A city parks department needs a driverless street sweeper for squares, park paths and depot roads, where staff now sweep by hand before the public arrives. The machines are bought by tender for several districts and must pass the same acceptance run in each. Attendants, not mechanics, will empty them and renew worn sweeping parts, with hand tools only.

The machine works among pedestrians, in rain and on dusty paving, and passes gates and bollards. At the depot it docks by itself. The docks exist already: two contacts 120 mm apart and 680 mm above the ground, on an arm that reaches out 100 mm, giving 25 A at 48 V.

The maker builds municipal vehicles. It has welding, machining, sheet-metal, plastics and paint shops, and regular suppliers of castings, forgings, extrusions, mouldings, rubber, gears, springs, electronics and drives.

| Need | Target or limit |
|---|---|
| Volume | 300 a year |
| Length, width, height | at most 2.0, 1.5 and 1.7 m |
| Mass with water, without litter | at most 650 kg |
| Area swept | at least 5,000 m²/h, at no more than 6 km/h |
| Litter held | 130 L |
| Work on one charge | 4 h |
| Ramps | climb, stop, hold and restart on 20% |
| Turning round | in a path 2.8 m wide |
| Stopping from full speed, level and dry | within 0.5 m |
| Hitting a 50 mm edge at full speed | no lasting bend |
| Hand force to take out the full litter container | at most 250 N |
| Stop functions | ISO 13849-1, level d |

## Design

**What the brief asks of the machine**

I plan on 574 kg with water. With 65 kg of litter that is 639 kg, and the drives are sized for 650 kg. Three cases govern: the 20% ramp, the emergency stop and the 50 mm edge.

**1. Sweep with brushes, not suction**

A suction mouth 640 × 30 mm at 30 m/s moves 0.58 m³/s. At 3 kPa and 50% efficiency that takes 3.5 kW, and a 6 kWh battery would last 1.7 h. Instead, two 566 mm disc brushes push litter inward to a roller 640 long and 300 across. Lowered, the discs reach about 1.30 m across. With 0.1 m overlap at 4.3 km/h they cover 5,160 m²/h.

**2. Throw the litter over the roller**

Thrown straight back, litter needs a bin mouth near the road, and a full bin would spill through it. The roller's front runs upward instead and carries litter under a curved hood to a mouth 272 to 367 mm above ground. A 350 W fan draws the dust through a pleated filter over the bin, an eccentric motor shakes the filter clean, and two mist nozzles wet the dust ahead.

**3. Three wheels, with the front one turning 90° each way**

Four wheels with 40° of lock, on the same 850 mm wheelbase and 1,010 mm track, sweep a circle of about 4.7 m. One front wheel at 90° lets the machine spin about the middle of its rear axle. The farthest point is a front guard roller, 1,233 mm out, so the circle is 2.47 m.

**4. Separate rear drives beside the bin**

The bin is 650 wide and fills the space between the wheels, so no axle can pass. Between side plate and tyre there are 106 mm, too few for a motor in line with the wheel. Each 1 kW motor therefore stands upright on a 36:1 hypoid gearbox.

- Speed: 3,000/36 × π × 0.32 m gives 5.0 km/h. The controller caps it at 4.3 on the level, so that the machine stops in time.
- Torque: 3.18 × 36 × 0.9 = 103 N m rated, 200 peak, against a gearbox limit of 220.
- Need on 20%: 650 × 9.81 × 0.196 × 0.16/2 = 100 N m a wheel, plus 10 for rolling. Short ramps use the peak range.
- Holding: the 6 N m spring brake gives 216 N m at the wheel.
- Bearings: the outer 6206 sits 7 mm from the wheel's middle, so the shaft bends little.
- Tightest place: the wheel hub's key. 216 N m at 15 mm radius on 3 × 20 mm gives 240 MPa.

**5. A fork that survives the edge**

Stopping 639 kg from the drives' full 1.4 m/s takes 626 J. Over about 60 mm of tyre squash and rise, that is 10 kN at the axle. The lower bearing sits 207 mm above the axle, so the 45 mm kingpin sees 10,000 × 207/8,950 = 230 MPa. It is S355, like the welded crown and legs, and yields at about 335. Tapered bearings carry it.

With half the weight on it, turning the wheel at a standstill takes roughly 0.8 × 3,100 N × 0.09/4 = 56 N m. A 200 W servo with 50:1 and 4:1 reductions gives about 100. The gear's key is short, so the driver is limited to 130 N m, which puts 206 MPa on the key.

**6. Brushes that float on the road**

At the foot of a 20% ramp the road falls 42 mm below the roller within 0.4 s. A 10 mm/s actuator cannot follow. Each lift actuator therefore works through a plunger that slides freely in a tube: 42 mm at the roller, 23 mm at the side brushes. A spring carries part of the roller's weight.

The roller motor stands in line with the arms' pivot, so the belt keeps its length as they swing. The 96:18 belt gives 560 rpm and 12.9 N m. With 100 N on the road and a friction of 0.5, the brush asks for 7.5 N m.

**7. A bin that becomes its own trolley**

At home the bin hangs on guides with slide tape. Drawn out, it comes down the guides' ramps onto four rollers. Full, it weighs 87 kg, and at a friction of 0.2 the pull is 170 N. It is stainless steel because it holds wet litter.

**8. Stop before contact**

A rubber edge alone offers under 70 mm, far less than the stopping distance. Four corner scanners guard a 500 mm field, and the front edge is the last resort. Stop buttons, scanners, edge, door and bin switches act through one safety relay. It opens the main contactor, the traction driver's safe torque off and the brakes' supply. These inputs have two channels, except the edge, whose wire is monitored by its resistor. The brake release also stops the machine, through two contacts, as a single one could stick shut unnoticed. A lidar on the tower, 1.38 m up, looks over the roof.

**9. Steel below, formed plastic above**

The frame is S235 tube, 60 × 40 × 3, with a 6 mm deck and side plates. Aluminium would save mass that the limit does not ask for. The shell is five thermoformed ABS panels, bonded on joggles and backing strips, and held by eight screws from below. At 300 a year, injection moulds are kept for small pieces such as grilles and corner caps.

**10. Power and cables**

A 48 V, 125 Ah lithium iron phosphate pack stands on the deck behind a 125 A fuse. Leads run inside the shell and drop through grommets, with slack where they reach a moving part. Water is filled through a spout at the right door, away from the control box.

**Making**

- Plates, brackets, rails and bin sheets: laser cut, and bent where needed. Tabs and slots locate several of them for welding.
- Frame tubes: sawn square; only the brush arms need a compound mitre.
- Shafts, hubs and housings: turned, with keyseats milled or keyways broached.
- Fork legs: axle seats bored in line after welding.
- Tower housing: sand-cast A356, 6 mm wall, 1.05° draft.
- Shell panels: formed, trimmed, drilled and painted.
- Skirts, flaps and gaskets: die cut.
- Bought: drives, bearings, actuators, brushes, battery, fan, scanners, cameras and computer.

**Assembly and service**

1. Weld and coat the chassis.
2. Fit rear drives, steering and front wheel.
3. Fit roller drive, skirts, brush arms and lifts, with the actuators' limits set on the bench.
4. Fit filter, battery, tank, upper frame and control box; lay the cables.
5. Fit corner units and beltline, then lower the shell and screw it from below.
6. Fit brushes, lower panels, tower, doors and bin.

For a new roller, four knobs behind the right lower door free the hatch and idler, and the brush slides out through a 302 mm opening. A side brush hangs on one M8 screw.

**Check against the brief**

| Target | Verdict |
|---|---|
| Size | Met: 1.78 × 1.33 × 1.50 m of 2.0 × 1.5 × 1.7, over raised brushes, bin lever and lidar cap |
| Gates, acceptance run | Open: the narrowest gap and the run's course are to be asked of the buyer. A gap of 1.5 m leaves 85 mm a side |
| Mass | To be weighed: 574 kg planned, 76 under the limit |
| Area and speed | Speed met, area to be tested: 5,160 m²/h at the 4.3 km/h that stopping allows. An overlap of 0.14 m instead of 0.1 would use up that margin |
| Litter | To be tested: the gross volume is about 136 L, but only about 78 L lies below the mouth's sill. To hold 130 L, the rest must heap from there at about 45°; if it lies flatter, the bin must grow or its mouth move up |
| 4 h | To be tested: 1.2 kW × 4 h takes 4.8 kWh, all that 100 Ah would hold. The pack has 125 Ah, which leaves a fifth. Filter housing and tank give it no room to grow beyond its 43 L case; 6 kWh in that is 140 Wh/L, which such packs reach |
| 20% ramp | Missed at a sharp foot. Torque and brakes suffice on the slope (a restart takes 136 N m a wheel of the peak 200), but the bin's rear rollers hang 36 mm above ground, 421 mm behind the axle. A sudden change above 8.5% lifts the drive wheels. The foot needs a radius of about 7.5 m. To end that, the rear rollers must swing up behind the bin while it is home, as its slope bars the way straight up. At 500 mm behind the axle they must hang 110 mm high (0.2 × 500 = 100), and they must lock down before the bin is drawn out. The bin's lower edge then clears by only 3 mm, to be tested. Wet grip is to be tested |
| Turning | Met: 2.47 m of 2.8. Between walls it must creep, with the scanners' field cut to 30 mm as for docking |
| Stopping | To be tested: 0.12 m reaction and 0.17 m braking at the brakes' full torque. Only the rear wheels brake, and they lose load as the machine slows, so the tyres may slide first and use up the margin. With half the weight on them, its centre 0.5 m up and a friction of 0.6, stopping takes 0.59 m from 5.0 km/h and 0.45 m from 4.3 km/h, so the controller caps speed on the level at 4.3 km/h. Down a 20% ramp it is at least 0.55 m from 5.0 km/h even at full brake torque. Nose down the rear wheels carry least: at the same friction they slow the machine by only 0.21 m/s², and in the 0.1 s before they bite the slope can add 0.19 m/s, so speed is capped at 0.8 km/h there, and stopping takes 0.44 m. Below a friction of 0.52 they can't stop it; whether they grip enough, above all in the wet, is to be tested. If they don't, the front wheel needs a brake too |
| 50 mm edge | To be tested; the 10 kN is an estimate. When the machine rolls off such an edge, its tail comes down on the bin's rear rollers. They hold the drive wheels 9 mm off the ground for about 0.3 m, in which the machine neither drives nor brakes. A middle pair, with its pins in 2 mm sheet, would touch down first, so the bin has none. The rear pair's 8 mm brackets see 95 MPa at 5 kN each and would stay bent from about 11 kN; whether the landing keeps below that is to be tested. Rear rollers that swing up, as the ramp asks, would end it |
| Bin pull | To be tested; 170 N calculated |
| ISO 13849-1 | Missed: the corner scanners have no certificate for level d. Scanners that have one stand about 80 mm high where the corners leave 43, so forks and caps must be worked out anew around them. The speed caps, on which stopping rests, must be watched to the same level. The whole is then to be assessed |
| Rain | To be tested |
| Hand tools, dock | Met for tools and for the contacts' place: 120 mm apart, 680 mm up, and about 63 mm inside the bin lever's tip, where the arm reaches 100. Docking by itself is to be tested. At 25 A a full charge takes 5 h, but the pack fills only above about 54 V. The docks' highest voltage is to be asked of the buyer; if it is 48 V, a step-up charger must be added |
| Volume | Processes suit 300 a year; not costed |

Other weak spots: the tank's 26 L last about 130 minutes at 0.2 L/min, so it needs a refill in mid-shift. Whether attendants can do that is a question to the buyer; otherwise the tank must hold 48 L. Tipping a full bin takes two people. At 87 kg that can injure them, so a tipping frame that takes the bin is delivered to each depot with its first machine, and full bins are tipped only in it. The roller sinks 41 mm below the road, 1 mm short of a sharp 20% foot; arms that drop 35° instead of 34°, with 2 mm more float, would reach 44 mm and are still to be drawn.

Rear rollers that swing up, corners for certified scanners, safe watching of the speed caps and the tipping frame are still to be worked out, and the model that follows doesn't have them. All four hold up release.

design.py (build123d, millimetres) builds the pieces and their assembly, and ends with product, the parts list, where each made piece names the folder of its shop programs. Its other words: bodies: what moves as one, the first standing still; joins: how the copies of a body hold; joints: a tree, each at 0 in the pose drawn; stops: copies that meet at the end of a range; loops: pins that close a linkage; couples: gears, screws, belts and cables; rolls: how it runs on the floor; springs: their two ends; cables: drawn only; order: each copy with the way it comes from, and how far; show: about six seconds of the product at work; along: threaded on before the wire is fixed; carries: the load of its use; yearly: how many are made in a year; spec: the ratings, loads, sizes and flows of such a product; drives: what moves each axis; tools: tool points with their payload. Part 1 of 7:

FILE: design.py
"""Autonomous street sweeper with a 130 L bin. X runs forward from the rear axle, Z up from the ground; the right side is -Y."""
import contextlib
import functools
import math

from build123d import *


def both(half):
    return -half, half


def polar(r, degrees, centre=(0, 0)):
    return centre[0] + r * math.cos(math.radians(degrees)), centre[1] + r * math.sin(math.radians(degrees))


def round_about(count, pcd, first=45, centre=(0, 0)):
    return [polar(pcd / 2, first + 360 * k / count, centre) for k in range(count)]


# Standard parts
PITCH = {3: 0.5, 4: 0.7, 5: 0.8, 6: 1, 8: 1.25, 10: 1.5, 12: 1.75}
CLEAR = {3: 3.4, 4: 4.5, 5: 5.5, 6: 6.6, 8: 9, 10: 11, 12: 13.5}
BUTTON_HEAD = {3: (5.7, 1.65, 2), 4: (7.6, 2.2, 2.5), 5: (9.5, 2.75, 3), 6: (10.5, 3.3, 4), 8: (14, 4.4, 5), 10: (17.5, 5.5, 6)}  # ISO 7380: across, high, key
CAP_HEAD = {4: (7, 3), 5: (8.5, 4), 6: (10, 5), 8: (13, 6), 10: (16, 8)}  # ISO 4762: across, key
WIDE_WASHER = {5: (5.3, 15, 1.2), 6: (6.4, 18, 1.6), 8: (8.4, 24, 2), 10: (10.5, 30, 2.5)}  # ISO 7093
CLINCH = {4: (5.4, 7.9, 2), 5: (6.4, 8.7, 2), 6: (8.7, 11, 4)}  # self-clinching nuts: shank, across, high
KEYS = {14: (5, 5, 3, 2.3), 20: (6, 6, 3.5, 2.8), 25: (8, 7, 4, 3.3), 30: (8, 7, 4, 3.3)}  # DIN 6885: wide, high, depth in shaft and in hub
UP, DOWN, AHEAD, ASTERN, LEFT, RIGHT = (0, 0, 1), (0, 0, -1), (1, 0, 0), (-1, 0, 0), (0, 1, 0), (0, -1, 0)
SIDES = ((-1, "right"), (1, "left"))

SKIN, ROOF_SKIN = 4, 3.5  # ABS walls after forming: the sides, and roof, tail and nose
SHELL_Y, SHOULDER_Y, SHELL_Z = 535, 380, 560
FLANK_R, FLANK_Z = 2400, 818  # crown of the flanks
CREASE_R, BLEND_R = 15, 12
SEAM_Z, SEAM_GAP, JOGGLE_GAP, LAP, RAMP, GLUE = 965, 1, 3, 22, 11, 0.09  # the side shells are bonded on joggles and the roof's cross seams on strips; the gaps take up the trim and the joggle's radius
STRIP_Y, STRIP_LAP = 355, 15
BOW_X, BOW_DEPTH, ANTENNA_AT, ANTENNA_D = (14, 26), 45, (110, 0), 90  # under the roof
DOOR_SEAL, TOWER_GAP = (14, 12, 5), 1.5  # seal: under the shell, under the door, thick
MOULD_WALL, MOULD_DRAFT = 3, 2
# Stations round the body, from the tail's foot over the roof to the chin: (X, Z) of the flank's crease, of the shoulder and of the centre line.
STATIONS = [
    ((-250, 679), (-250, 350), (-250, 350)), ((-370, 680), (-400, 420), (-400, 420)), ((-425, 684), (-500, 540), (-502, 540)),
    ((-449, 704), (-552, 585), (-556, 585)), ((-455, 745), (-557, 690), (-561, 690)), ((-450, 820), (-547, 810), (-551, 810)),
    ((-440, 900), (-530, 930), (-534, 930)), ((-428, 962), (-510, 1030), (-514, 1032)), ((-408, 1002), (-488, 1108), (-494, 1114)),
    ((-370, 1018), (-425, 1156), (-430, 1166)), ((-290, 1020), (-310, 1182), (-310, 1203)), ((-160, 1023), (-160, 1197), (-160, 1222)),
    ((20, 1022), (20, 1210), (20, 1246)), ((220, 1013), (220, 1196), (220, 1226)), ((420, 991), (420, 1146), (420, 1178)),
    ((610, 954), (610, 1080), (610, 1130)), ((780, 909), (780, 1010), (780, 1080)), ((920, 861), (920, 947), (920, 1022)),
    ((1010, 830), (1010, 905), (1015, 955)), ((1056, 814), (1066, 880), (1074, 914)), ((1074, 804), (1092, 866), (1108, 884)),
    ((1071, 780), (1090, 830), (1104, 842)), ((1062, 720), (1077, 740), (1090, 742)), ((1055, 675), (1065, 668), (1078, 668)),
    ((1052, 655), (1060, 636), (1073, 634)), ((1048, 640), (1072, 600), (1086, 598)), ((1036, 634), (1090, 550), (1106, 550)),
    ((1005, 637), (1085, 460), (1095, 460)), ((900, 643), (940, 390), (940, 390)), ((700, 652), (700, 370), (700, 370)),
    ((350, 662), (350, 350), (350, 350)), ((0, 672), (0, 340), (0, 340))]
BAND_Y, SILL_Z, WAIST_Y, WAIST_Z = 550, 517, 470, 548  # the sill's band, and its slope up to the waist
DOOR_X, DOOR_Z, DOOR_GAP = (-140, 706), 493, 3
DOOR_TOP = [(DOOR_X[0], 1163), (40, 1171), (220, 1153), (460, 1090), (DOOR_X[1], 1002)]
PLINTH = [[(-35, 549, 519), (615, 549, 519), (640, 515, 609)], [(-60, 515, 609), (-120, 486, 555), (-35, 549, 519)], [(615, 549, 519), (680, 486, 555), (640, 515, 609)]]
GRIP_RIM, GRIP_FLOOR, GRIP_Y = [(112, 925), (574, 878), (556, 724), (96, 746)], [(174, 882), (508, 848), (500, 765), (166, 778)], 503
BAR_AT, BAR_SLOPE, BAR_L, BAR_W, BAR_T, BAR_BEVEL, BAR_SCREWS = (316, 817), -5, 628, 42, 20, 13, both(265)
LOCK_AT, LOCK_HOLE, STOP_AT, STOP_HOLE = (285, 1106), 19.2, (-300, 1166), 22.3
SIDE_LAMP, TAIL_LAMP = ((101, 565), (459, 565), 19), ((-482, 940), (-503, 771), 24)
HEAD_LAMP, LAMP_PLUGS = ((-300, 800), (300, 800), 24), [(y, 800) for y in (-200, 0, 200)]
VENT_AT, VENT_PITCH, VENT_STEP, VENT_SLOT, VENT_FRAME = (-372, 613), 42, (5.5, 9), (16, 5), (30, 52)
GRILLE_LAP, GRILLE_T = 5, 3
SCREEN = ((-365, -185), both(135), 14)
FLOOR_Y, FLOOR_X = 405, (-470, 960)  # opening in the shell's floor
PILLARS, PILLAR_SPIGOT = [(x, s * y) for x, y in ((-375, 428), (-175, 440), (790, 440), (890, 444)) for s in (-1, 1)], 16
INSERT_D, INSERT_L, LOCK_WASHER = 16, 12.2, (8.7, 13.5, 2.5)  # the insert is longer than the floor is thick, so its screw clamps steel alone
CONSOLE_Y, SWITCH_Y, SWITCH_Z = both(112), (-55, 0, 55), 1090  # main key, reset button and mode key
CHARGE_PAD, CONTACT_X, CONTACT_Y, CONTACT_Z = (both(150), (575, 777)), -568, both(60), 680
CHIN_CAMERA, CHIN_SCREWS = (1084, 0), [(1050, -32), (1050, 32)]
# Lower doors and cowl
PANEL_Y, PANEL_TOP, PANEL_DEPTH = 555, 391, 40
LOWER_DOOR_X, LOWER_DOOR_Z, COWL_X, COWL_Z, COWL_KNEE = (208, 880), 90, (883, 1050), 310, 360
SCOOP_A, SCOOP_B, SCOOP_R = (400, 541, 146), (583, 523, 331), 30
SCOOP = [[(290, 555, 140), (350, 555, 345), SCOOP_B], [(350, 555, 360), (640, 555, 360), SCOOP_B], [(634, 555, 360), (657, 555, 338), SCOOP_B],
         [(470, 555, 128), (660, 555, 325), SCOOP_B], [(435, 555, 121), (485, 555, 143), SCOOP_A], [(300, 555, 121), (440, 555, 121), SCOOP_A]]
KNOB_AT, KNOB_SUNK = (746, 350), 8
BRACKET_PITCH, COWL_BRACKETS, NOZZLE_Y, NOZZLE_Z = 30, (-395, 0, 395), both(330), 338
COWL_SCREWS = [(y + d, 375) for y in COWL_BRACKETS for d in both(BRACKET_PITCH / 2)]

# Chassis
REAR_X, FRONT_X, DECK_Y, DECK_Z, PLATE = -437, 978, 552, (465, 471), 6
TUBE, TUBE_Z, SIDE_TUBE_Y, CROSS_X = (60, 40, 3, 4), 405, 490, (252, 745)  # high, wide, wall, corner
CHEEK_Y, CHEEK_Z = 348, 76  # inner faces and lower edge of the side plates
WHEEL_R, WHEEL_W, TRACK, STEER_X = 160, 90, 1010, 850  # track and tyre width
PIVOT, ROLLER, ROLLER_R, ROLLER_DROP = (249, 180), (418, 208), 150, 34  # roller arms, raised; from the road the roller rises 58 and sinks 41
HATCH_R, HATCH_FOOT, HATCH_LAP = ROLLER_R + 1, (285, 551), (18, 33)  # the raised brush slides out here, on the right; lap: on the hatch and on the side plate
HATCH_KNOBS = [polar(HATCH_R + 21, angle, ROLLER) for angle in (130, 50, -28)]
BRUSH_X, BRUSH_Y, BRUSH_DROP = 867, 382, 13
# The brush arms point outward, so that a lowered brush leans to the kerb as well as ahead, and sweeps from 85 degrees outboard to 15 inboard
ARM_SKEW, ARM_REACH, ARM_END, ARM_Z, ARM_EYE = 35, 175, (817, 370), 218, (103, 100)  # end: on the motor box; eye: the lift, along and beside the arm
ARM_PIVOT = polar(-ARM_REACH, ARM_SKEW, ARM_END)
ARM_PIN, BEAM_X, JAW_GAP, CHEEK_T = (16, 60, 12, 18), 603, 52.6, (6, 10)  # shoulder screw and its thread; the inner and the outer cheek
MOTOR_POSTS, BELT_SETTING = [(213, 126), (213, 234), (275, 245), (268, 110)], (-10, 3)  # the slots slacken and tighten the belt
SKIRT_X, SKIRT_Z, SKIRT_SCREWS = (90, 556), (8, 98), [(x, 89) for x in (130, 242, 311, 487, 535)]
SKIRT_BUTT = HATCH_FOOT[0], HATCH_FOOT[0] + 0.5  # skirt and strip are butted here, so that their front lengths come away with the hatch
FLAP_PLAN = [(556, 344), (623, 90)]  # the front flap's wings pass behind the brushes
FLAP_T, FLAP_SCREW_Z, FLAP_RAIL = 4, 88, (96, 15, 5)  # rail: its top, and its flat bar
# The flap's middle swings inward on a hinge and opens 55 high, to let coarse litter in
GATE_AT, GATE_SWING, GATE_ARM, GATE_T, GATE_HALF = (617, 92), 70, 40, 3, FLAP_PLAN[1][1] - 2
GATE_HINGE, GATE_SCREWS = (170, 20, 2, 8), [(y, 12) for y in (-65, 0, 65)]  # hinge: length, leaf, thickness, knuckle; screws: along and off its pin
GATE_EYE = polar(GATE_ARM, GATE_SWING / 2, GATE_AT)
BACK_X, BACK_KNEE = (250, 264), (140, 166)  # the back wall steps astern below the cross shaft
HOOD_X, HOOD_Z, BULKHEAD_X, MOUTH = 580, 370, 229, (both(300), (272, 367))
REAR_FLAP_SCREWS = [(y, 92) for y in (-300, -100, 100, 300)]
GUIDE_X, GUIDE_Z, GUIDE_RAMP, KEEPER, BAR = (-415, 215), 369, (80, 36), (100, 379), (20, 6)  # bin guides; ramp: run and fall; keeper: length and Z
HOUSE_X, HOUSE_Z, ARCH_R = 190, (78, 392), 172
QUARTER_SCREWS, QUARTER_EDGE, QUARTER_BEND = [(-205, 331), (-205, 141)], [(-420, HOUSE_Z[1]), (-420, 352), (-242, 92)], 18
QUARTER_RIM_SCREWS, QUARTER_LUG = (14, 236), (20, 30, 12)  # down each of its two flanges
LOWER_HINGE, KNUCKLE_Z, KNUCKLE_L = (196.5, 549.5), ((160, 188.3), (340, 311.7)), 28  # (fixed, moving) knuckles
KNUCKLE_BORE = 6.5  # of the moving ones
DOOR_SWING, LOWER_DOOR_SWING = 70, 132
BRUSH_LIFT = polar(ARM_EYE[1], ARM_SKEW + 90, polar(ARM_EYE[0], ARM_SKEW, ARM_PIVOT))
BRUSH_EYE_Z, ROLLER_EYE = 233, (301, 383, 254)  # the lifts' lower eyes
BRUSH_FLOAT, ROLLER_FLOAT = (23, 58), (42, 130)  # each plunger floats as far as its actuator travels: that float, and the length of its tube
LIFTS = {"roller": (*ROLLER_EYE, 0, *ROLLER_FLOAT), **{f"{side} brush": (BRUSH_LIFT[0], s * BRUSH_LIFT[1], BRUSH_EYE_Z, s * ARM_SKEW, *BRUSH_FLOAT) for s, side in SIDES}}
BRUSH_LIFTS, GALLOWS_X, LUG_TAB = [f"{side} brush" for _, side in SIDES], (32, 80), (16, 3)  # the foot of the roller's lug, ahead of its pin
DRIVE_Y, HUB_PCD, DRIVE_WINDOW = (447, 455), 94, (both(66), (356, 460))
HUB_SPIGOT, HUB_BEARING, HUB_SHIMS = 6.5, 450, 2.9  # the spigot ends inside the thinnest bracket; the inner bearing's shims are picked to leave 0.1
DRIVE_COVER_SCREWS, COVER_WAYS, HEAD_PCD = [(x, 405) for x in both(87)], (-45, 15), 112
BELT_Y, BELT_Z, BELT_X, END_RAIL_Y, BUMPER_X = 560, (394, 474), (-395, 966), 440, (-447, 1047)
RAIL_CORNER = (14, 14)
SILL_SCREWS, HINGE_X, HINGE_AXIS, RAIL_SCREW_Y = [(-327, 495), (954, 495)], (20, 545), (532, 505), 524
END_SCREW_Y, SONAR_AT = (-380, -130, 130, 380), (273, 418)
GUARD_X, GUARD_Y, GUARD_D, FORK_Z, FORK_SLOT = (-532, 1058), 520, 108, (405, 473), (423, 455)
SENSOR_X, SENSOR_Y, SENSOR_D, SENSOR_H = (-511, 1046), 513, 90, 42
FORK_ROUND = 3
FORK_BOLTS, CAP_SCREWS = [(530, 422), (530, 448)], [(SENSOR_Y - d, 524) for d in (10, 26)]
CAP_Z = 516.5
SENSOR_WAYS = [(y, 500) for y in both(510)]
SILL_HOLE, SENSOR_HOLE = (-300, 515), 16.2  # takes the latch switch's lead at the rear and the sounder at the front
RELEASE_AT, RELEASE_PULL, RELEASE_SCREWS = (174, 400, 560), 25, [(140, 400 + y) for y in both(22)]  # the brake release lies behind the left door, under its key
SWITCH_SIZE, SWITCH_HOLES, SWITCH_GAP = (40, 26, 12), [(-12, 0), (-30, 0)], 2  # guard switches, back from the face that senses
DOOR_SWITCH, LEVER_SWITCH_Z, BIN_SWITCH, BIN_SONAR = (516.5, 379), 419, (208, 320), (66, 0)
EDGE_SIZE, EDGE_Z, EDGE_SCREW_Y, EDGE_WAY = (70, 30), 439, (-360, -120, 120, 360), 270  # the safety edge lies between the front guard rollers, and leads the whole body
SLEEVE_D = 14  # keeps a bolt from crushing a tube
FORK_PIN, COUNTERBORE = 12, (8.5, 9)  # for M4, and the metal that it leaves
FORK_BORE = 11.98  # a stock undersize reamer: the upright pin hangs by its press fit alone
KEY_HOLES, KEY_HOLE_D = [(22, 0), (-32, 0)], 16  # the guard roller is turned until one lies under a screw of the scanner
LOCK_L, LOCK_REACH, LATCH_L, LATCH_REACH, TONGUE_T = 12.7, 80, 24, 42, 4
DECK_WAYS, GROMMET_HOLE = [(x, y) for x, half in ((295, 447), (615, 395), (905, 305)) for y in both(half)], 30.2  # grommets

# Running gear
DRIVE_RATIO, GEARBOX_Y, GEARBOX_TOP, HUB_Y, WHEEL_PCD = 36, (358, 447), 90, (506, 516, 528), 110  # hub: nose, flange, wheel's seat
RIM_RIDGE = [(112, -8), (116, -6), (116, 6), (112, 8)]  # keys the tyre
MODULE, BACKLASH, STEER_TEETH, GEAR_Z, HEAD_Z, CROWN_Z, LEG_Y = 2, 0.15, (18, 72), (480, 500), (358, 472), (328, 343), (52, 62)
LOWER_TAPER, UPPER_TAPER, HEAD_SEAL = (45, 75, 20), (30, 55, 17), (55, 75, 8)  # 32009, 32006 and the seal under them: bore, outside, wide
SHAFT_NUT, BRIDGE_BUSH, BRIDGE_FEET = (20, 1, 32, 9.6), (10, 16), 8.5  # GUK 20: thread, pitch, across, high; the feet's holes leave 1.25 all round
FRONT_BEARING, FRONT_BEARING_Y, AXLE_SEAT, AXLE_ENDS = (25, 52, 15), 30, 30, (-76, 78)  # 6205; seat: the bore in each leg, made in line after welding
SERVO_X, SERVO_RATIO, SERVO_Z = STEER_X - MODULE * sum(STEER_TEETH) / 2, 50, 524
STEER_SCREWS, ENCODER_SCREWS = [(x, y) for x in (790, 880) for y in both(112)], round_about(2, 72, 90, (STEER_X, 0))
# Roller
ARM_Y, CORE_Y, CORE_D, PULLEY_Y, BELT_TEETH, MOTOR_Y, HOUSING_PCD, MOTOR_PCD = (364, 374), 320, (90, 110), (391, 417), (18, 96), 428, 74, 70
DRIVE_KEYS, KINGPIN_KEYS, ROLLER_KEYS = [(30, 404, 56), (30, 522, 28)], [(30, 486, 22)], [(25, 315, 40), (25, 405.5, 20)]  # shaft, middle, length
ROLLER_BEARING, ROLLER_HUB_Y = (25, 52, 20.6), (280, CORE_Y + 1, 345)  # 3205, two rows, so that each stub stands by itself; hub: its cone's tip, its flange, its seat on the stub
CROSS_ENDS = ((-ARM_Y[0], 0.5 - ARM_Y[1]), (ARM_Y[0] - 2, ARM_Y[1] + 2))  # the flats for the idler arm, and for the swing arm
CROSS_FLATS, BELT_GUARD_Y, BELT_GUARD_T = 15, (ARM_Y[1] + 0.5, 420), 1.5
CLAMP_PLAY, IDLER_PLAY = 0.08, 0.2  # over the flats: the swing arm is drawn onto them, the idler arm slides off by hand
JAW_X, JAW_Z, CLAMP_X, SLIT = (-32, 28), (-20, 16), -19, 2  # the swing arm's clamp, about the cross shaft
BUSH_FLANGE, SHIM_PACK = 2.7, 7  # shims are picked, from 4 to 10, to suit the welded frame and leave 0.3 a side
# Side brushes
BRUSH_D, BRUSH_Z, DISC_D, DISC_Z, BOX_Z, BOX_TUBE, ARM_TUBE, ARM_SLOPE = 566, 60, 320, (182, 205), (238, 244, 330), (100, 100, 3, 4), (40, 40, 3, 4), 13.5
BRUSH_PCD, GEARHEAD_PCD, EYE_SPIGOT = 56, 104, 14
ACTUATOR_L, CARTRIDGE_BORE, CARTRIDGE_HEAD, GLAND = 135, 22.5, 10, (5, 10)  # gland: its flange and its thread
EYE_L, EYE_THREAD, JAM_NUT = 33, 13, 5  # rod eye, how far the plunger screws into it, and the nut that locks it
# At work roller and arms hang on their lift with 225 N, of which the spring carries 105. That leaves 55 N on the road; a friction of 0.5 draws it up to 100, and asks 7.5 N m of the drive
RELIEF_SPRING, RELIEF_L = {"wire": 2.2, "outer": 21.2, "active_coils": 20, "free_length": 153}, 62
# Bin
BIN_X, BIN_Y, BIN_Z, BIN_KNEE = (-462, 222), 325, (82, 400), (192, -378)  # half width
BIN_SKIN, BIN_SIDE, BIN_GRIP = 1.5, 2, (150, 386)  # walls, and the front grip
BIN_ROLLERS, BIN_ROLLER_D, RUNNER_Z, RUNNER_PLAY = ((-421, 73), (60, 68.3)), 74, 370, 3  # runners and the front pair of rollers
BIN_HANDLE_Y, BIN_HANDLE_D, BIN_HANDLE = 150, 25, [(-474.5, 205), (-474.5, 262), (-506, 318), (-506, 490)]  # the bar lies 45 under the shell, for a gloved hand
BIN_HANDLE_BEND = 2, 50  # wall and radius
TAIL_T, TAIL_R, TAIL_TOP, TAIL_PIN = 8, 27, 330, (16, 20)  # the rear rollers' brackets run up inside the bin; pin: in the bracket and in the roller
CATCH_AT, LEVER_AT, LEVER_Y, LEVER_LIFT, LEVER_TOE = (-512, 426), (-469, 432), -230, 55, (10, 19)  # the toe's face lies so far under the pivot

# Upper frame and tower
POST, POST_X, POST_Y, BEARER_Z = (40, 40, 2, 4), (-362, 640), 210, 820
TOWER_X, TOWER_Y, TOWER_Z, TOWER_STEP, TOWER_CORNER, TOWER_WALL = (532, 862), 124, (1000, 1380), ((595, 1345), (648, 1380)), (68, 52), 6
TOWER_DRAFT = 1.05
TOWER_SCREWS = [(x, y) for x in (620, 776) for y in both(104)]
LOUVRES = [((653, 1232 - 18 * k), (747, 1232 - 18 * k), 10) for k in range(7)]
TOWER_FAN_AT, TOWER_FAN = (700, -40), (92, 25, 88, 82.5)  # under the computer's fins: side, thickness, throat and pitch of its screws
LIDAR_X, LIDAR_PCD, LIDAR_H, POD_X, POD_Z, POD_SCREWS = 797, 64, 102, (750, 866), (1269, 1357), [(y, z) for y in both(52) for z in (1281, 1345)]
FIXTURE_HOLES = [(772, 1290), (772, 1336)]  # for the mill, under the pod
CAP_PCD = 60
BRACE_BEVEL, BRACE = 6, [(300, 1294), (347, 1337), (644, 1337), (644, 1282), (578, 1259), (519, 1292, 12)]
BRACE_SCREWS, STRUT_SCREWS = [(622, 1320), (622, 1294)], [(412, 1313), (445, 1313)]
TOP_HANDLE_FEET = (553, 724)
HANDLE_D, HANDLE_Y, HANDLE_LINE = 28, 249, [(-368, 1153), (-540, 1175), (-616, 1034), (-392, 972)]
HANDLE_BEND = 2.5, 42  # wall and radius
GRIP_D, GRIP_OFF, GRIP_DOWN = 36, 13, 44
HANDLE_SLEEVE, ROPE_EYE = 12, (16, 18, 30)  # rope eye: to its crank, from there to the rope, and the crank's angle
# Filter, water and battery
FILTER_X, FILTER_Y, FILTER_H, HOUSING_X, HOUSING_Y, HOUSING_Z, FAN_X = (-298, 22), 230, 80, (-316, 40), 285, 645, -138
FILTER_WINDOW, FILTER_SCREWS, HOUSING_SCREWS = ((-280, 4), both(212)), [(FAN_X, y) for y in both(256)], [(x, y) for x in (-290, FAN_X, 14) for y in both(304)]
FAN_PCD, FILTER_BOLTS = 320, [(FAN_X + x, y) for x in both(100) for y in both(242)]
FAN_SCREWS, SHAKER_SCREWS, SHAKER_WAY = round_about(3, FAN_PCD, 60, (FAN_X, 0)), [(FAN_X, y) for y in both(62)], (-5, 155)
PLEATS, PLEAT_TIP, BUFFER, SHAKER_Z, SPINE_Y, SHAKER_PAD = 18, 536, (20, 15), 556, both(110), (20, 6)
BATTERY_X, BATTERY_Y, BATTERY_H, STRAP_X = (95, 375), 300, 255, (150, 320)
BATTERY_SCREWS = [(x, y) for x in STRAP_X for y in both(BATTERY_Y + 22)]
BATTERY_STOP_L, BATTERY_STOP_Y, BATTERY_PLAY = 60, 180, 1  # flat bars before and behind it
BATTERY_STOPS = [(x + off, y) for x, off in zip(BATTERY_X, both(BATTERY_PLAY + BAR[0] / 2)) for y in both(BATTERY_STOP_Y)]
TANK_X, TANK_WALL, FILLER_AT, TANK_STRAP_X, SPOUT = (405, 590), 4, (495, -425), (430, 560), (70, 24, 25)  # spout: its depth, the radius of its neck, and how far it lies under the top
TANK_SCREWS = [(x, y) for x in TANK_STRAP_X for y in both(BATTERY_Y + 22)]
PUMP_AT, VALVE_AT, LEVEL_AT = (800, 260), (820, -240), (-100, 526)
PUMP_SCREWS, VALVE_SCREWS = [(PUMP_AT[0], PUMP_AT[1] + d) for d in both(42)], [(VALVE_AT[0], VALVE_AT[1] + d) for d in both(26)]
# Control box. Units: middle, then length, width and height
BOX_X, BOX_Y, CASE_Z = (70, 600), 235, (840, 963)
BOX_SCREWS, LID_SCREWS = [(x, y) for x in (95, 575) for y in both(POST_Y)], [(x, CASE_Z[1] - 11) for x in (110, 560)]
UNITS = {"Traction driver": ((160, -100), (140, 170, 40)), "Roller driver": ((160, 70), (140, 90, 40)), "Steering driver": ((170, 170), (110, 60, 35)),
         "Brush driver": ((320, -180), (90, 50, 30)), "Converter 24 V": ((320, -20), (110, 70, 40)), "Converter 12 V": ((320, 70), (110, 70, 40)),
         "Safety relay": ((310, 170), (100, 70, 40)), "Contactor": ((420, 170), (70, 70, 45)), "Main fuse": ((530, 170), (80, 36, 35)), "Distribution block": ((490, 60), (170, 70, 35)),
         "Charge diode": ((490, -10), (80, 36, 35))}
BRUSH_DRIVER_PITCH, BOARD_AT, BOARD_SIZE, BOARD_HOLES = 70, (490, -100), (160, 120), [(x, y) for x in both(75) for y in both(55)]
BOARD_PLUGS = [(x, y) for y in both(50) for x in range(-60, 61, 20)] + [(x, 0) for x in both(70)] + [(-70, -24), (-70, 24), (70, 24), (70, -24), (36, 18), (36, 4)]
ISOLATOR_AT, ENTRY_Z, ENTRY_X, ENTRY_HOLES, ENTRY_ROWS, LID_GAP = (520, 890), 910, 300, range(-140, 141, 20), both(10), 2


# ---------------------------------------------------------------- sketches and features
def outline(points, radius=0):
    """A polygon; a third number rounds that corner, or radius all of them."""
    corners, edges = [Vector(p[0], p[1]) for p in points], []
    if sum(a.cross(b).Z for a, b in zip(corners, corners[1:] + corners[:1])) < 0:
        return outline(points[::-1], radius)
    for k, (p, here) in enumerate(zip(points, corners)):
        back, on, r = (corners[k - 1] - here).normalized(), (corners[(k + 1) % len(points)] - here).normalized(), p[2] if len(p) > 2 else radius
        half = math.acos(back.dot(on)) / 2
        edges.append([here + back * r / math.tan(half), here + (back + on).normalized() * r * (1 / math.sin(half) - 1), here + on * r / math.tan(half)] if r else [here])
    arcs = [[Edge.make_three_point_arc(*e)] if len(e) > 1 else [] for e in edges]
    lines = [[Edge.make_line(a[-1], b[0])] if (a[-1] - b[0]).length > 1e-6 else [] for a, b in zip(edges, edges[1:] + edges[:1])]
    return Face(Wire([e for arc, line in zip(arcs, lines) for e in arc + line]))


def patch(u, v, radius=0):
    """The rectangle between two values of each coordinate."""
    return outline([(u[0], v[0]), (u[1], v[0]), (u[1], v[1]), (u[0], v[1])], radius)


def disc(centre, d):
    return Face(Wire.make_circle(d / 2, Plane((*centre, 0))))


def slot(a, b, width):
    a, b = Vector(a), Vector(b)
    on = (b - a).normalized() * width / 2
    off = Vector(-on.Y, on.X)
    return Face(Wire([Edge.make_line(a - off, b - off), Edge.make_three_point_arc(b - off, b + on, b + off), Edge.make_line(b + off, a + off), Edge.make_three_point_arc(a + off, a - on, a - off)]))


def hexagon(flats):
    return outline(round_about(6, flats / math.cos(math.pi / 6), 0))


def sector(r0, r1, start, end):
    a, b = ([polar(r, t) for t in (start, (start + end) / 2, end)] for r in (r0, r1))
    return Face(Wire([Edge.make_three_point_arc(*b), Edge.make_line(b[2], a[2]), Edge.make_three_point_arc(*a[::-1]), Edge.make_line(a[0], b[0])]))


def grown(face, by):
    return Face(face.outer_wire().offset_2d(by, Kind.INTERSECTION)) if by else face


def strip(points, t, radius=None):
    """The section of a bent sheet: one face runs through the points, the metal lies to their left. A third number is that bend's inside radius."""
    corners = [Vector(p[0], p[1]) for p in points]
    lefts = [Vector(a.Y - b.Y, b.X - a.X).normalized() for a, b in zip(corners, corners[1:])]
    near, far = [], []
    for k, here in enumerate(corners):
        a, b = lefts[max(k - 1, 0)], lefts[min(k, len(lefts) - 1)]
        r, turn = points[k][2] if len(points[k]) > 2 else radius or t, a.cross(b).Z
        radii = (0, 0) if abs(turn) < 1e-9 else (r + t, r) if turn > 0 else (r, r + t)
        other = here + (a + b) * t / (1 + a.dot(b))
        near.append((here.X, here.Y, radii[0]))
        far.append((other.X, other.Y, radii[1]))
    return outline(near + far[::-1])


def prism(plane, face, start, end):
    return Solid.extrude(plane.offset(start) * face, plane.z_dir * (end - start))


def pad(plane, faces, start, end, mode=Mode.ADD):
    """Extrudes one sketch, or several, between two heights over a plane."""
    extrude([plane.offset(start) * face for face in (faces if isinstance(faces, list) else [faces])], end - start, dir=plane.z_dir, mode=mode)


def pocket(plane, faces, start, end):
    pad(plane, faces, start, end, Mode.SUBTRACT)


def holes(plane, d, centres, start, end):
    pocket(plane, [disc(c, d) for c in centres], start, end)


def blind_taps(plane, d, centres, mouth, floor):
    """Threads from mouth to floor, with the tap drill three pitches deeper."""
    holes(plane, d, centres, mouth, floor)
    holes(plane, round(d - PITCH[d] + 0.01, 1), centres, floor, floor + math.copysign(3 * PITCH[d], floor - mouth))


def fold(plane, a, b, angle, t, radius=None):
    """Bends the sheet on this plane along its edge a to b (the metal lies to the left), upward for a positive angle.
    Gives the plane of the flange: x runs from b back to a, y away from the bend."""
    a, b, r = plane.from_local_coords(a), plane.from_local_coords(b), radius or t
    edge = Plane(b, x_dir=a - b, z_dir=plane.z_dir)
    hinge = Axis(edge.from_local_coords((0, 0, t + r if angle > 0 else -r)), edge.x_dir * math.copysign(1, angle))
    revolve(Face(Wire.make_polygon([a, b, b + plane.z_dir * t, a + plane.z_dir * t])), hinge, abs(angle))
    turned_to = lambda v: v.rotate(Axis((0, 0, 0), hinge.direction), abs(angle))
    return Plane(hinge.position + turned_to(b - hinge.position), x_dir=turned_to(edge.x_dir), z_dir=turned_to(edge.z_dir))


def spin(points, mode=Mode.ADD, radius=0):
    """Revolves the outline (r, z) about Z; a third number is that corner's chamfer."""
    cut = []
    for k, p in enumerate(points):
        here = Vector(p[0], p[1])
        cut += [tuple(here + (Vector(q[0], q[1]) - here).normalized() * p[2])[:2] for q in (points[k - 1], points[(k + 1) % len(points)])] if len(p) > 2 else [p]
    revolve(Plane.XZ * outline(cut, radius), Axis.Z, mode=mode)


def keyseat(d, middle, length):
    """Sinks a key's seat into the +X side of a shaft."""
    wide, _, deep, _ = KEYS[d]
    pocket(Plane.YZ, slot((0, middle - (length - wide) / 2), (0, middle + (length - wide) / 2), wide), d / 2 - deep, d / 2 + 1)


def keyway(d, start, end):
    wide, _, _, deep = KEYS[d]
    pocket(Plane.XY, patch((0, d / 2 + deep), both(wide / 2)), start, end)


def zone(x, y, z):
    return Solid.make_box(abs(x[1] - x[0]), abs(y[1] - y[0]), abs(z[1] - z[0]), Plane((min(x), min(y), min(z))))


def facets(solid, triples, shift, inside):
    """Trims a solid by planes through three points each, moved by shift toward the point inside."""
    for a, b, c in ([Vector(x, -y, z) for x, y, z in triple] for triple in triples):
        out = (b - a).cross(c - a).normalized()
        out = out if out.dot(a - Vector(inside)) > 0 else -out
        solid = solid.split(Plane(a - out * shift, z_dir=out), Keep.BOTTOM)
    return solid


def mirrored(shape):
    with BuildPart() as other_hand:
        add(shape.mirror(Plane.XZ))
    return other_hand.part


def along(point, axis, x=None):
    """The place that stands a piece's Z on this axis."""
    return Plane(point, x_dir=x or (AHEAD if abs(Vector(axis).X) < 0.7 else UP), z_dir=axis).location


def thread(d, start, end, male=False, pitch=None):
    return {"male": male, "d": d, "pitch": pitch or PITCH[d], "from": list(start), "to": list(end)}


def tapped(d, centres, start, end):
    return [thread(d, (*c, start), (*c, end)) for c in centres]


TOP, SIDE, END = Plane.XY, Plane.XZ, Plane.YZ  # a sketch's (x, y) are (X, Y), (X, Z) and (Y, Z); they rise along +Z, -Y and +X


# ---------------------------------------------------------------- standard parts
def make_button_screw(d, length):
    across, high, key = BUTTON_HEAD[d]
    with BuildPart() as screw:
        spin([(0, -length), (d / 2, -length, 0.1 * d), (d / 2, 0), (across / 2, 0), (across / 2, 0.15 * high), (0.45 * across, 0.42 * high), (0.35 * across, 0.75 * high), (0.6 * key + 0.1, high), (0, high)])
        pocket(TOP, hexagon(key), 0.4 * high, high)
    return screw.part


def make_cap_screw(d, length):
    across, key = CAP_HEAD[d]
    with BuildPart() as screw:
        spin([(0, -length), (d / 2, -length, 0.1 * d), (d / 2, 0), (across / 2, 0), (across / 2, d, 0.09 * d), (0, d)])
        pocket(TOP, hexagon(key), 0.45 * d, d)
    return screw.part


def make_hexagon_bolt(d, length, flats, high):
    with BuildPart() as bolt:
        spin([(0, -length), (d / 2, -length, 0.6), (d / 2, 0), (flats / 2, 0), (0.6 * flats, 1), (0.6 * flats, high - 1), (flats / 2, high), (0, high)])
        pad(TOP, hexagon(flats), -length, high, Mode.INTERSECT)
    return bolt.part


def make_set_screw(d, length):
    with BuildPart() as screw:
        spin([(0, -length), (d / 2, -length, 0.15 * d), (d / 2, 0, 0.1 * d), (0, 0)])
        pocket(TOP, hexagon(d / 2), -d / 2, 0)
    return screw.part


def make_nut(d, flats, high, collar=0):
    with BuildPart() as nut:
        spin([(d / 2, 0), (flats / 2, 0), (0.6 * flats, 0.8), (0.6 * flats, high - 0.8), (flats / 2, high), (d / 2, high)])
        pad(TOP, hexagon(flats), 0, high, Mode.INTERSECT)
        if collar:
            spin([(d / 2, high), (0.47 * flats, high), (0.4 * flats, high + collar), (d / 2, high + collar)])
    return nut.part


def make_shaft_nut():
    """Slotted, with its nylon ring in the collar; the thread stands two pitches past it."""
    d, _, across, high = SHAFT_NUT
    with BuildPart() as nut:
        spin([(d / 2, 0), (across / 2, 0, 0.5), (across / 2, 0.7 * high, 0.5), (across / 2 - 2.5, 0.7 * high), (across / 2 - 2.5, high, 1), (d / 2, high)])
        pocket(TOP, [Rot(0, 0, 90 * k) * patch((across / 2 - 2, across), both(2)) for k in range(4)], 0, high)
    return nut.part


def make_ring(bore, outside, wide):
    with BuildPart() as ring:
        spin([(bore / 2, 0), (outside / 2, 0), (outside / 2, wide), (bore / 2, wide)])
    return ring.part


def make_spring_pin(d, length):
    """Coiled, ISO 8750."""
    with BuildPart() as pin:
        spin([(0.3 * d, 0), (d / 2 + 0.03, 0, 0.08 * d), (d / 2 + 0.03, length, 0.08 * d), (0.3 * d, length)])
    return pin.part


def make_dowel(d, length):
    """Solid and ground, ISO 2338 m6, at the top of its tolerance."""
    with BuildPart() as pin:
        spin([(0, 0), (d / 2 + 0.01, 0, 0.08 * d), (d / 2 + 0.01, length, 0.08 * d), (0, length)])
    return pin.part


def make_guard_pin():
    """ISO 8735 m6; the thread in its lower end draws it out."""
    with BuildPart() as pin:
        add(make_dowel(FORK_PIN, 65))
        holes(TOP, 6, [(0, 0)], 0, 12)
    return pin.part


def make_star_knob(d, length, across):
    """DIN 6336, with its stud; the boss bears on z = 0."""
    with BuildPart() as knob:
        spin([(0, -length), (d / 2, -length, 0.1 * d), (d / 2, 0), (0.22 * across, 0), (0.22 * across, 0.3 * across), (across / 2, 0.36 * across), (across / 2, 0.64 * across, 2), (0, 0.64 * across)])
        holes(TOP, across / 4, round_about(7, 1.1 * across, 0), 0, across)
    return knob.part


def make_shoulder_screw():
    """ISO 7379; its shoulder seats on z = 0."""
    d, length, screwed, reach = ARM_PIN
    with BuildPart() as screw:
        spin([(0, -reach), (screwed / 2, -reach, 1), (screwed / 2, 0), (d / 2 - 0.015, 0), (d / 2 - 0.015, length), (12, length), (12, length + 11, 1), (0, length + 11)])
        pocket(TOP, hexagon(8), length + 5, length + 11)
    return screw.part


def ball_track(bore, outside, wide, play):
    """The inner ring's outside with the row of balls on it, as (r, z)."""
    r, ball = (bore + 0.32 * (outside - bore)) / 2 + play, 0.16 * (outside - bore)
    return [(r, 0), (r, 0.3 * wide - play), (r + ball, 0.3 * wide - play), (r + ball, 0.7 * wide + play), (r, 0.7 * wide + play), (r, wide)]


def make_inner_ring(bore, outside, wide):
    with BuildPart() as ring:
        spin([(bore / 2, wide, 0.3), (bore / 2, 0, 0.3), *ball_track(bore, outside, wide, 0)])
    return ring.part


def make_outer_ring(bore, outside, wide):
    with BuildPart() as ring:
        spin([(outside / 2, wide, 0.3), (outside / 2, 0, 0.3), *ball_track(bore, outside, wide, 0.04)])
    return ring.part


def make_lip_seal(shaft, outside, wide):
    with BuildPart() as seal:
        spin([(shaft / 2, 1.5), (shaft / 2 + 2, 0.5), (shaft / 2 + 2, wide - 2), (outside / 2 - 2, wide - 2), (outside / 2 - 2, 0), (outside / 2, 0), (outside / 2, wide), (shaft / 2 + 1, wide)])
    return seal.part


def make_bush(bore, outside, length, flange, thick):
    """The flange lies over z = 0, the sleeve under it."""
    with BuildPart() as bush:
        spin([(bore / 2, -length), (outside / 2, -length, 0.4), (outside / 2, 0), (flange / 2, 0), (flange / 2, thick), (bore / 2, thick, 0.4)])
    return bush.part


def make_key(d, length):
    """Lies in the +X side of a shaft of that diameter, about z = 0."""
    wide, high, deep, _ = KEYS[d]
    with BuildPart() as key:
        pad(END, slot((0, (wide - length) / 2), (0, (length - wide) / 2), wide), d / 2 - deep, d / 2 - deep + high)
    return key.part


def make_clinch_nut(d):
    shank, across, high = CLINCH[d]
    with BuildPart() as nut:
        spin([(d / 2, -0.9), (shank / 2, -0.9), (shank / 2, 0), (across / 2, 0), (across / 2, high), (d / 2, high)])
    return nut.part


def make_grommet(bore, hole, wall):
    with BuildPart() as grommet:
        spin([(bore / 2, -wall - 2), (hole / 2 + 1, -wall - 2, 0.8), (hole / 2 + 1, -wall), (hole / 2, -wall), (hole / 2, 0), (hole / 2 + 3, 0), (hole / 2 + 3, 3, 1), (bore / 2, 3)])
    return grommet.part


# ---------------------------------------------------------------- the skin
def flank_y(x, z):
    """Half width of the flank: upright arcs that draw in toward tail and nose."""
    return SHELL_Y - (z - FLANK_Z) ** 2 / (2 * FLANK_R) - min(x, 0) ** 2 / 12000 - max(x - 620, 0) ** 2 / 6000


def fair(poles, t):
    """The point at t on the closed cubic spline that these poles draw."""
    i, s = math.floor(t), t % 1
    weights = ((1 - s) ** 3, 3 * s ** 3 - 6 * s * s + 4, -3 * s ** 3 + 3 * s * s + 3 * s + 1, s ** 3)
    return [sum(w * poles[(i + k - 1) % len(poles)][c] for k, w in enumerate(weights)) / 6 for c in (0, 1)]


def shoulder_poles(y):
    """The section at half width y, between the crease and the shoulder."""
    poles = []
    for crease, shoulder, _ in STATIONS:
        s = (flank_y(*crease) - y) / (flank_y(*crease) - SHOULDER_Y)
        bulge = 0.65 * min(max((shoulder[1] - 500) / 250, 0), 1)
        f = s + bulge * s * (1 - s) / (1 + s * s / 4)
        poles.append([a + (b - a) * f for a, b in zip(crease, shoulder)])
    return poles


def roof_poles(y):
    """The section at y between the shoulders: the raised middle of roof, nose and tail."""
    f = 1 - (y / SHOULDER_Y) ** 2
    f += 0.6 * f * (1 - f)
    return [[a + (b - a) * f for a, b in zip(shoulder, centre)] for _, shoulder, centre in STATIONS]


def ring(poles_at, y_at, wall):
    """A closed section in eight lengths, a wall's thickness inside the skin; y_at gives its half width at each place round it."""
    points = []
    for k in range(2 * len(STATIONS)):
        y = y_at(k / 2)
        (x, z), (xa, za), (xb, zb) = fair(here := poles_at(y), k / 2), fair(here, k / 2 + 0.001), fair(poles_at(y + math.copysign(0.01, y)), k / 2)
        run = math.hypot(xa - x, za - z)
        nx, nz = (za - z) / run, (x - xa) / run
        step = wall * math.hypot(1, ((xb - x) * nx + (zb - z) * nz) / 0.01)
        points.append(Vector(x + nx * step, -y, z + nz * step))
    at = lambda k: points[k % len(points)]
    slope = lambda k: (8 * (at(k + 1) - at(k - 1)) - at(k + 2) + at(k - 2)) / 12
    return Wire([Edge.make_spline([at(k + i) for i in range(9)], [slope(k) / (k + 1), slope(k + 8) / (k + 1)], parameters=[i * (k + 1) for i in range(9)], scale=False) for k in range(0, len(points), 8)])


@functools.cache
def plain_side(wall):
    """The right side of the body, from its shoulder outward: the shoulder's loft, cut by the crowned flank."""
    crease = [(flank_y(*station[0]) + 5, 0) for station in STATIONS]
    rings = [ring(shoulder_poles, lambda t: (SHOULDER_Y - 10) * (1 - k / 6) + fair(crease, t)[0] * k / 6, wall) for k in range(7)]
    mouth = ring(lambda y: [station[0] for station in STATIONS], lambda t: SHELL_Y + 20, 0)
    arcs = [Edge.make_three_point_arc(*[(x, wall - flank_y(x, z), z) for z in (250, FLANK_Z, 1300)]) for x in range(-620, 1181, 100)]
    with BuildPart() as side:
        add(Solid(Shell([Face(rings[0]), *Shell.make_loft(rings).faces(), *Shell.make_loft([rings[-1], mouth], True).faces(), Face(mouth)])).fix())
        add(Solid.extrude(Shell.make_loft([Wire([arc]) for arc in arcs]).face(), (0, -200, 0)), mode=Mode.SUBTRACT)
        fillet(side.faces().sort_by(Axis.Y)[0].edges(), CREASE_R - wall)
    return side.part


@functools.cache
def middle_body(wall):
    return Solid.make_loft([ring(roof_poles, lambda t: (SHOULDER_Y + 40) * k / 6, wall) for k in range(-6, 7)])


def on_skin(body, start, way, sunk=0):
    """The plane that touches a body where a line meets it; its z points out, its x up the slope."""
    point, normal = min(body.solid().find_intersection_points(Axis(start, way)), key=lambda hit: (hit[0] - Vector(start)).length)
    normal = normal if normal.dot(Vector(way)) < 0 else -normal
    return Plane(point - normal * sunk, x_dir=Vector(UP) - normal * normal.Z, z_dir=normal)


@functools.cache
def seat(at):
    """The flat on the shoulder that a lock or a button stands on."""
    return on_skin(plain_side(0), (at[0], -700, at[1]), LEFT, 1.2)


@functools.cache
def side_body(wall, flat_at):
    with BuildPart() as side:
        add(plain_side(wall))
        pocket(seat(flat_at), disc((0, 0), 240), -wall, 30)
    return side.part


def door_outline(grow):
    with BuildSketch(mode=Mode.PRIVATE) as sketch:
        with BuildLine():
            ThreePointArc(*DOOR_TOP[:3])
            ThreePointArc(*DOOR_TOP[2:])
            Polyline(DOOR_TOP[-1], (DOOR_X[1], DOOR_Z - 40), (DOOR_X[0], DOOR_Z - 40), DOOR_TOP[0])
        make_face()
        fillet([sketch.vertices().sort_by_distance(p)[0] for p in (DOOR_TOP[0], DOOR_TOP[-1])], 48)
    return grown(sketch.sketch.face(), grow)


def vent_slots():
    (x, z), (dx, dz), (long, wide) = VENT_AT, VENT_STEP, VENT_SLOT
    return [slot(*[(x + i * VENT_PITCH + k * dx + end, z + k * dz) for end in both(long / 2)], wide) for i in range(5) for k in range(5)]


def vent_frame(first, last, more=0):
    """The slanted outline round these vents."""
    (x, z), (dx, dz), (wide, high) = VENT_AT, VENT_STEP, (size / 2 + more for size in VENT_FRAME)
    corners = ((first, -wide, -high), (last, wide, -high), (last, wide, high), (first, -wide, high))
    return outline([(x + i * VENT_PITCH + u + (2 * dz + v) * dx / dz, z + 2 * dz + v) for i, u, v in corners], 3)


def vent_openings():
    return [vent_frame(i, i) for i in range(5)]


def bar_screws():
    return [polar(r, BAR_SLOPE, BAR_AT) for r in BAR_SCREWS]


@functools.cache
def door_body(wall):
    """The flank with the sill, the plinth that bridges the waist, and the hand recess."""
    with BuildPart() as body:
        add(side_body(wall, LOCK_AT) & zone((DOOR_X[0] - 70, DOOR_X[1] + 70), (-SHOULDER_Y - 5, -600), (SILL_Z, 1300)))
        pad(END, grown(outline([(-BAND_Y, 420), (-BAND_Y, SILL_Z, 9), (BAND_Y - 2 * WAIST_Y, 2 * WAIST_Z - SILL_Z), (BAND_Y - 2 * WAIST_Y, 420)]), -wall), DOOR_X[0] - 60, DOOR_X[1] + 60)
        plinth = facets(zone((DOOR_X[0] - 30, DOOR_X[1] + 30), (-440, wall - BAND_Y), (DOOR_Z - 40, 680)), PLINTH, wall, (280, -450, 550))
        add(plinth.fillet(2 * BLEND_R - wall, [edge for edge in plinth.edges() if edge.center().Y < -480 and DOOR_Z - 39 < edge.center().Z < 679]))
        loft([SIDE.offset(y - wall) * grown(outline(p, r), 0.36 * wall) for p, r, y in ((GRIP_FLOOR, 20, GRIP_Y), (GRIP_RIM, 48, GRIP_Y + 42))], ruled=True, mode=Mode.SUBTRACT)
        floor, flank = (body.faces().sort_by_distance((BAR_AT[0], wall - y, z))[0] for y, z in ((GRIP_Y, BAR_AT[1]), (SHELL_Y, 680)))
        fillet(flank.inner_wires()[0].edges(), BLEND_R - wall)
        fillet(floor.edges(), BLEND_R / 2 + wall)
    return body.part


@functools.cache
def lower_door_body(wall):
    """A flat face with a bevel round the brush, a blended scoop, and a dimple for the knob."""
    edge = lambda out, down: outline([(140, 20), (475 + out, 20), (805 + out - down, COWL_KNEE - down, 70 - down), (950, COWL_KNEE - down), (950, 460), (140, 460)])
    with BuildPart() as body:
        loft([SIDE.offset(y - wall) * grown(edge(out, down), -0.41 * wall) for y, out, down in ((PANEL_Y, 0, 0), (PANEL_Y - 1.25 * PANEL_DEPTH, 62, 62))], ruled=True)
        core = facets(zone((100, 800), (-500, -PANEL_Y - SCOOP_R - 10), (0, 480)), SCOOP, SCOOP_R, (500, -554, 280))
        add(core.offset_3d([], SCOOP_R + wall), mode=Mode.SUBTRACT)
        fillet(body.faces().sort_by_distance((250, wall - PANEL_Y, 400))[0].inner_wires()[0].edges(), BLEND_R - wall)
        dimple = outline([(0, KNOB_SUNK + wall), (21 + 0.41 * wall, KNOB_SUNK + wall, 4 + wall), (29 + 0.41 * wall, wall, 7 - wall), (34, wall), (34, -5), (0, -5)])
        revolve(Plane((KNOB_AT[0], -PANEL_Y, KNOB_AT[1]), x_dir=AHEAD, z_dir=UP) * dimple, Axis((KNOB_AT[0], 0, KNOB_AT[1]), LEFT), mode=Mode.SUBTRACT)
    return body.part


@functools.cache
def cowl_body(wall):
    half = [(COWL_X[0] - 160, PANEL_Y + 9), (COWL_X[1] - 45, PANEL_Y - 7), (COWL_X[1], PANEL_Y - 52)]  # 3 degrees of draft
    plan, knee = outline([(x, s * y) for s in (-1, 1) for x, y in half[::-s]]), COWL_KNEE + 0.35 * wall
    with BuildPart() as body:
        extrude(TOP.offset(knee) * grown(plan, -wall), 90, dir=UP)
        extrude(body.faces().sort_by()[0], 70, taper=38.7)
        fillet([edge for edge in body.edges() if abs(edge.center().Z - knee) < 60 and edge.center().X > COWL_X[0] - 60], CREASE_R - wall)
    return body.part


def nozzle_seat(y):
    return on_skin(cowl_body(0), (1200, y, NOZZLE_Z), ASTERN)


@functools.cache
def make_right_shell():
    with BuildPart() as shell:
        add(side_body(0, STOP_AT) & zone((-700, 1200), (-SHOULDER_Y - JOGGLE_GAP, -600), (SHELL_Z + GLUE, 1300)))
        add(side_body(SKIN, STOP_AT), mode=Mode.SUBTRACT)
        pocket(SIDE, [door_outline(DOOR_GAP / 2), slot(*TAIL_LAMP), *vent_openings()], 300, 600)
        holes(seat(STOP_AT), STOP_HOLE, [(0, 0)], -10, 10)
    return shell.part


def make_left_shell():
    return mirrored(make_right_shell())


def grille_body(behind):
    return Pos(0, behind, 0) * plain_side(SKIN)


@functools.cache
def make_right_vent_grille():
    """Bonded behind the shell's five openings, of which it is the floor."""
    with BuildPart() as grille:
        add(prism(SIDE, vent_frame(0, 4, GRILLE_LAP), 300, 600) & grille_body(GLUE))
        add(grille_body(GRILLE_T), mode=Mode.SUBTRACT)
        pocket(SIDE, vent_slots(), 300, 600)
    return grille.part


def make_left_vent_grille():
    return mirrored(make_right_vent_grille())

@functools.cache
def make_right_door():
    with BuildPart() as door:
        add(door_body(0) & (prism(SIDE, door_outline(-DOOR_GAP / 2), 400, 600) & zone((-700, 1200), (0, -600), (DOOR_Z, 1300))))
        add(door_body(SKIN), mode=Mode.SUBTRACT)
        pocket(SIDE, slot(*SIDE_LAMP), 300, 600)
        holes(SIDE, CLEAR[6], bar_screws(), 300, 600)
        holes(seat(LOCK_AT), LOCK_HOLE, [(0, 0)], -10, 10)
    return door.part


def make_left_door():
    return mirrored(make_right_door())


@functools.cache
def joggled_body(wall):
    """The middle of the body; along each side it ramps down to a ledge that lies under the side shell."""
    foot, under = SHOULDER_Y - wall / 2, SKIN + GLUE + wall
    middle = [ring(roof_poles, lambda t: (foot - RAMP) * k / 6, wall) for k in range(-6, 7)]
    ledge = [ring(shoulder_poles, lambda t: foot + 16 * k, under) for k in range(4)]
    right = [*Shell.make_loft([middle[-1], ledge[0]], True).faces(), *Shell.make_loft(ledge).faces(), Face(ledge[-1])]
    flat = prism(seat(STOP_AT), disc((0, 0), 240), -under, 30) & zone((-700, 1200), (-foot - 0.5, -600), (200, 1300))
    with BuildPart() as body:
        add(Solid(Shell([*Shell.make_loft(middle).faces(), *right, *[face.mirror(Plane.XZ) for face in right]])).fix())
        add([flat, flat.mirror(Plane.XZ)], mode=Mode.SUBTRACT)
    return body.part


def middle_skin(x, z):
    return (joggled_body(0) & zone(x, both(SHOULDER_Y + LAP), z)) - joggled_body(ROOF_SKIN)


def strip_body():
    return middle_body(2 * ROOF_SKIN + GLUE)


def seam_strip(x):
    """Bonded behind a cross seam, on both panels."""
    with BuildPart() as backing:
        add(middle_body(ROOF_SKIN + GLUE) & zone(x, both(STRIP_Y), (SEAM_Z - STRIP_LAP, SEAM_Z + SEAM_GAP + STRIP_LAP)))
        add(strip_body(), mode=Mode.SUBTRACT)
    return backing.part


def make_tail_strip():
    return seam_strip((-700, 0))


def make_nose_strip():
    return seam_strip((0, 1200))


def handle_slots():
    return [slot((-468, y), (-384, y), HANDLE_D + 4) for y in both(HANDLE_Y)]


def ledge_notches():
    """Round the stop buttons' nuts and the tips of the locks' tongues."""
    out = SHOULDER_Y + LAP + 12
    return [patch((x - half, x + half), (s * (out - deep), s * out), 8) for s in (-1, 1) for x, half, deep in ((STOP_AT[0], 22, 31), (LOCK_AT[0] - 5, 20, 20))]


def roof_openings():
    return [tower_plan(-TOWER_GAP), patch(*SCREEN), *handle_slots()]


def roof_holes():
    """Rows as for the tower's holes."""
    (x0, z0), (x1, z1) = HANDLE_LINE[2:]
    handles = (Plane((x0, 0, z0), x_dir=LEFT, z_dir=(x1 - x0, 0, z1 - z0)), HANDLE_D + 4, [(y, 0) for y in both(HANDLE_Y)], 90, 120)
    return [handles, *[(switch_seat(y), 16, [(0, 0)], 0, -25) for y in SWITCH_Y]]


def make_roof():
    with BuildPart() as roof:
        add(middle_skin((-700, 1200), (SEAM_Z + SEAM_GAP, 1300)))
        pocket(TOP, roof_openings() + ledge_notches(), 900, 1300)
        for row in roof_holes():
            holes(*row)
    return roof.part


def tail_holes():
    return [(END, 14, [(y, CONTACT_Z) for y in CONTACT_Y], -562, -545)]


def make_tail():
    with BuildPart() as tail:
        add(middle_skin((-700, 0), (SHELL_Z + GLUE, SEAM_Z)))
        for row in tail_holes():
            holes(*row)
    return tail.part


def nose_holes():
    return [(END, 10, LAMP_PLUGS, 1102, 1080)]


def make_nose():
    with BuildPart() as nose:
        add(middle_skin((0, 1200), (SHELL_Z + GLUE, SEAM_Z)))
        for row in nose_holes():
            holes(*row)
    return nose.part


def make_roof_bow():
    """A rib across the crown, from joggle to joggle; it lies flat, with its height along y."""
    reach = STRIP_Y
    crown = [(y, min(on_skin(middle_body(ROOF_SKIN), (x, y, 1400), DOWN).origin.Z for x in BOW_X) - GLUE) for k in range(-8, 9) for y in [reach * k / 8]]
    with BuildPart() as bow:
        with BuildSketch():
            with BuildLine():
                Spline(*crown)
                Polyline(crown[-1], *[(y, crown[0][1] - BOW_DEPTH) for y in (reach, -reach)], crown[0])
            make_face()
        extrude(amount=BOW_X[1] - BOW_X[0], dir=UP)
    return bow.part


def make_antenna():
    """Looks up through the plastic roof, to which its foam pad is bonded."""
    with BuildPart() as antenna:
        add(prism(TOP, disc(ANTENNA_AT, ANTENNA_D), 1210, 1300) & Pos(0, 0, -GLUE) * middle_body(ROOF_SKIN))
    return antenna.part


@functools.cache
def make_right_door_seal():
    """Bonded behind the opening's edge; its lip lies under the gap as a gutter, and the door presses it back by 1."""
    (held, lip, thick), inside, above = DOOR_SEAL, plain_side(SKIN), zone((-700, 1200), (-SHOULDER_Y - LAP - 1, -600), (SHELL_Z + 3, 1300))
    band = lambda outer, inner: (prism(SIDE, door_outline(outer), 300, 600) - prism(SIDE, door_outline(inner), 300, 600)) & above
    with BuildPart() as seal:
        add(band(held, 4 - lip) & Pos(0, GLUE, 0) * inside)
        add(band(4 - lip, -lip) & Pos(0, -1, 0) * inside)
        add(Pos(0, thick, 0) * inside, mode=Mode.SUBTRACT)
    return seal.part


def make_left_door_seal():
    return mirrored(make_right_door_seal())


def make_tower_seal():
    """A sponge wedge, rolled into the gap between roof and tower, which squeezes it."""
    with BuildPart() as seal:
        add(prism(TOP, tower_plan(-TOWER_GAP), TOWER_Z[0], 1300) & middle_body(0))
        add(Pos(0, 0, -8) * middle_body(0), mode=Mode.SUBTRACT)
        extrude(TOP.offset(TOWER_Z[0]) * tower_plan(1.5), 300, dir=UP, taper=TOWER_DRAFT, mode=Mode.SUBTRACT)
    return seal.part


@functools.cache
def make_right_handle_seal():
    """Fills the roof's slot round the handle's tube."""
    a, b = (Vector(x, -HANDLE_Y, z) for x, z in HANDLE_LINE[:2])
    with BuildPart() as seal:
        add(prism(TOP, handle_slots()[0], 1050, 1300) & middle_body(0))
        add(middle_body(ROOF_SKIN), mode=Mode.SUBTRACT)
        add(Solid.make_cylinder(HANDLE_D / 2, (b - a).length, Plane(a, z_dir=b - a)), mode=Mode.SUBTRACT)
    return seal.part


def make_left_handle_seal():
    return mirrored(make_right_handle_seal())


def make_floor_insert():
    """Stands on its pillar at z = 0; glue fills the gap under its flange."""
    r = INSERT_D / 2 - 0.03
    with BuildPart() as insert:
        spin([(4, 0), (r, 0, 0.5), (r, INSERT_L), (13, INSERT_L), (13, INSERT_L + 2), (4, INSERT_L + 2)])
    return insert.part


@functools.cache
def footprint():
    """The shell's outline where it stands on its floors."""
    cuts = [body & TOP.offset(SHELL_Z) * patch((-700, 1200), y) for body, y in ((plain_side(0), (-600, -SHOULDER_Y)), (middle_body(0), both(SHOULDER_Y)))]
    (flank,), ends = ([Pos(0, 0, -SHELL_Z) * e for e in cut.edges().filter_by(GeomType.BSPLINE)] for cut in cuts)
    right = flank.positions([k / 80 for k in range(81)])
    left = [Vector(p.X, -p.Y) for p in right]
    bows = [[right[k], *sorted(ShapeList(ends).sort_by_distance(right[k])[0].positions([i / 10 for i in range(1, 10)]), key=lambda p: p.Y), left[k]] for k in (0, -1)]
    return Face(Wire([Edge.make_spline(points) for points in (right, left, *bows)]))


def shell_floor(x):
    with BuildPart() as floor:
        pad(TOP, footprint(), WAIST_Z, SHELL_Z)
        pad(TOP, patch(x, both(600)), WAIST_Z, SHELL_Z, Mode.INTERSECT)
        pocket(TOP, patch(FLOOR_X, both(FLOOR_Y), 30), WAIST_Z, SHELL_Z)
        holes(TOP, INSERT_D, PILLARS, WAIST_Z, SHELL_Z)
    return floor.part


def make_rear_floor():
    return shell_floor((-700, DOOR_X[0] - DOOR_GAP / 2))


def make_front_floor():
    with BuildPart() as floor:
        add(shell_floor((DOOR_X[1] + DOOR_GAP / 2, 1200)))
        holes(TOP, 14, [(1030, 0)], WAIST_Z, SHELL_Z)
        holes(TOP, CLEAR[5], CHIN_SCREWS, WAIST_Z, SHELL_Z)
    return floor.part
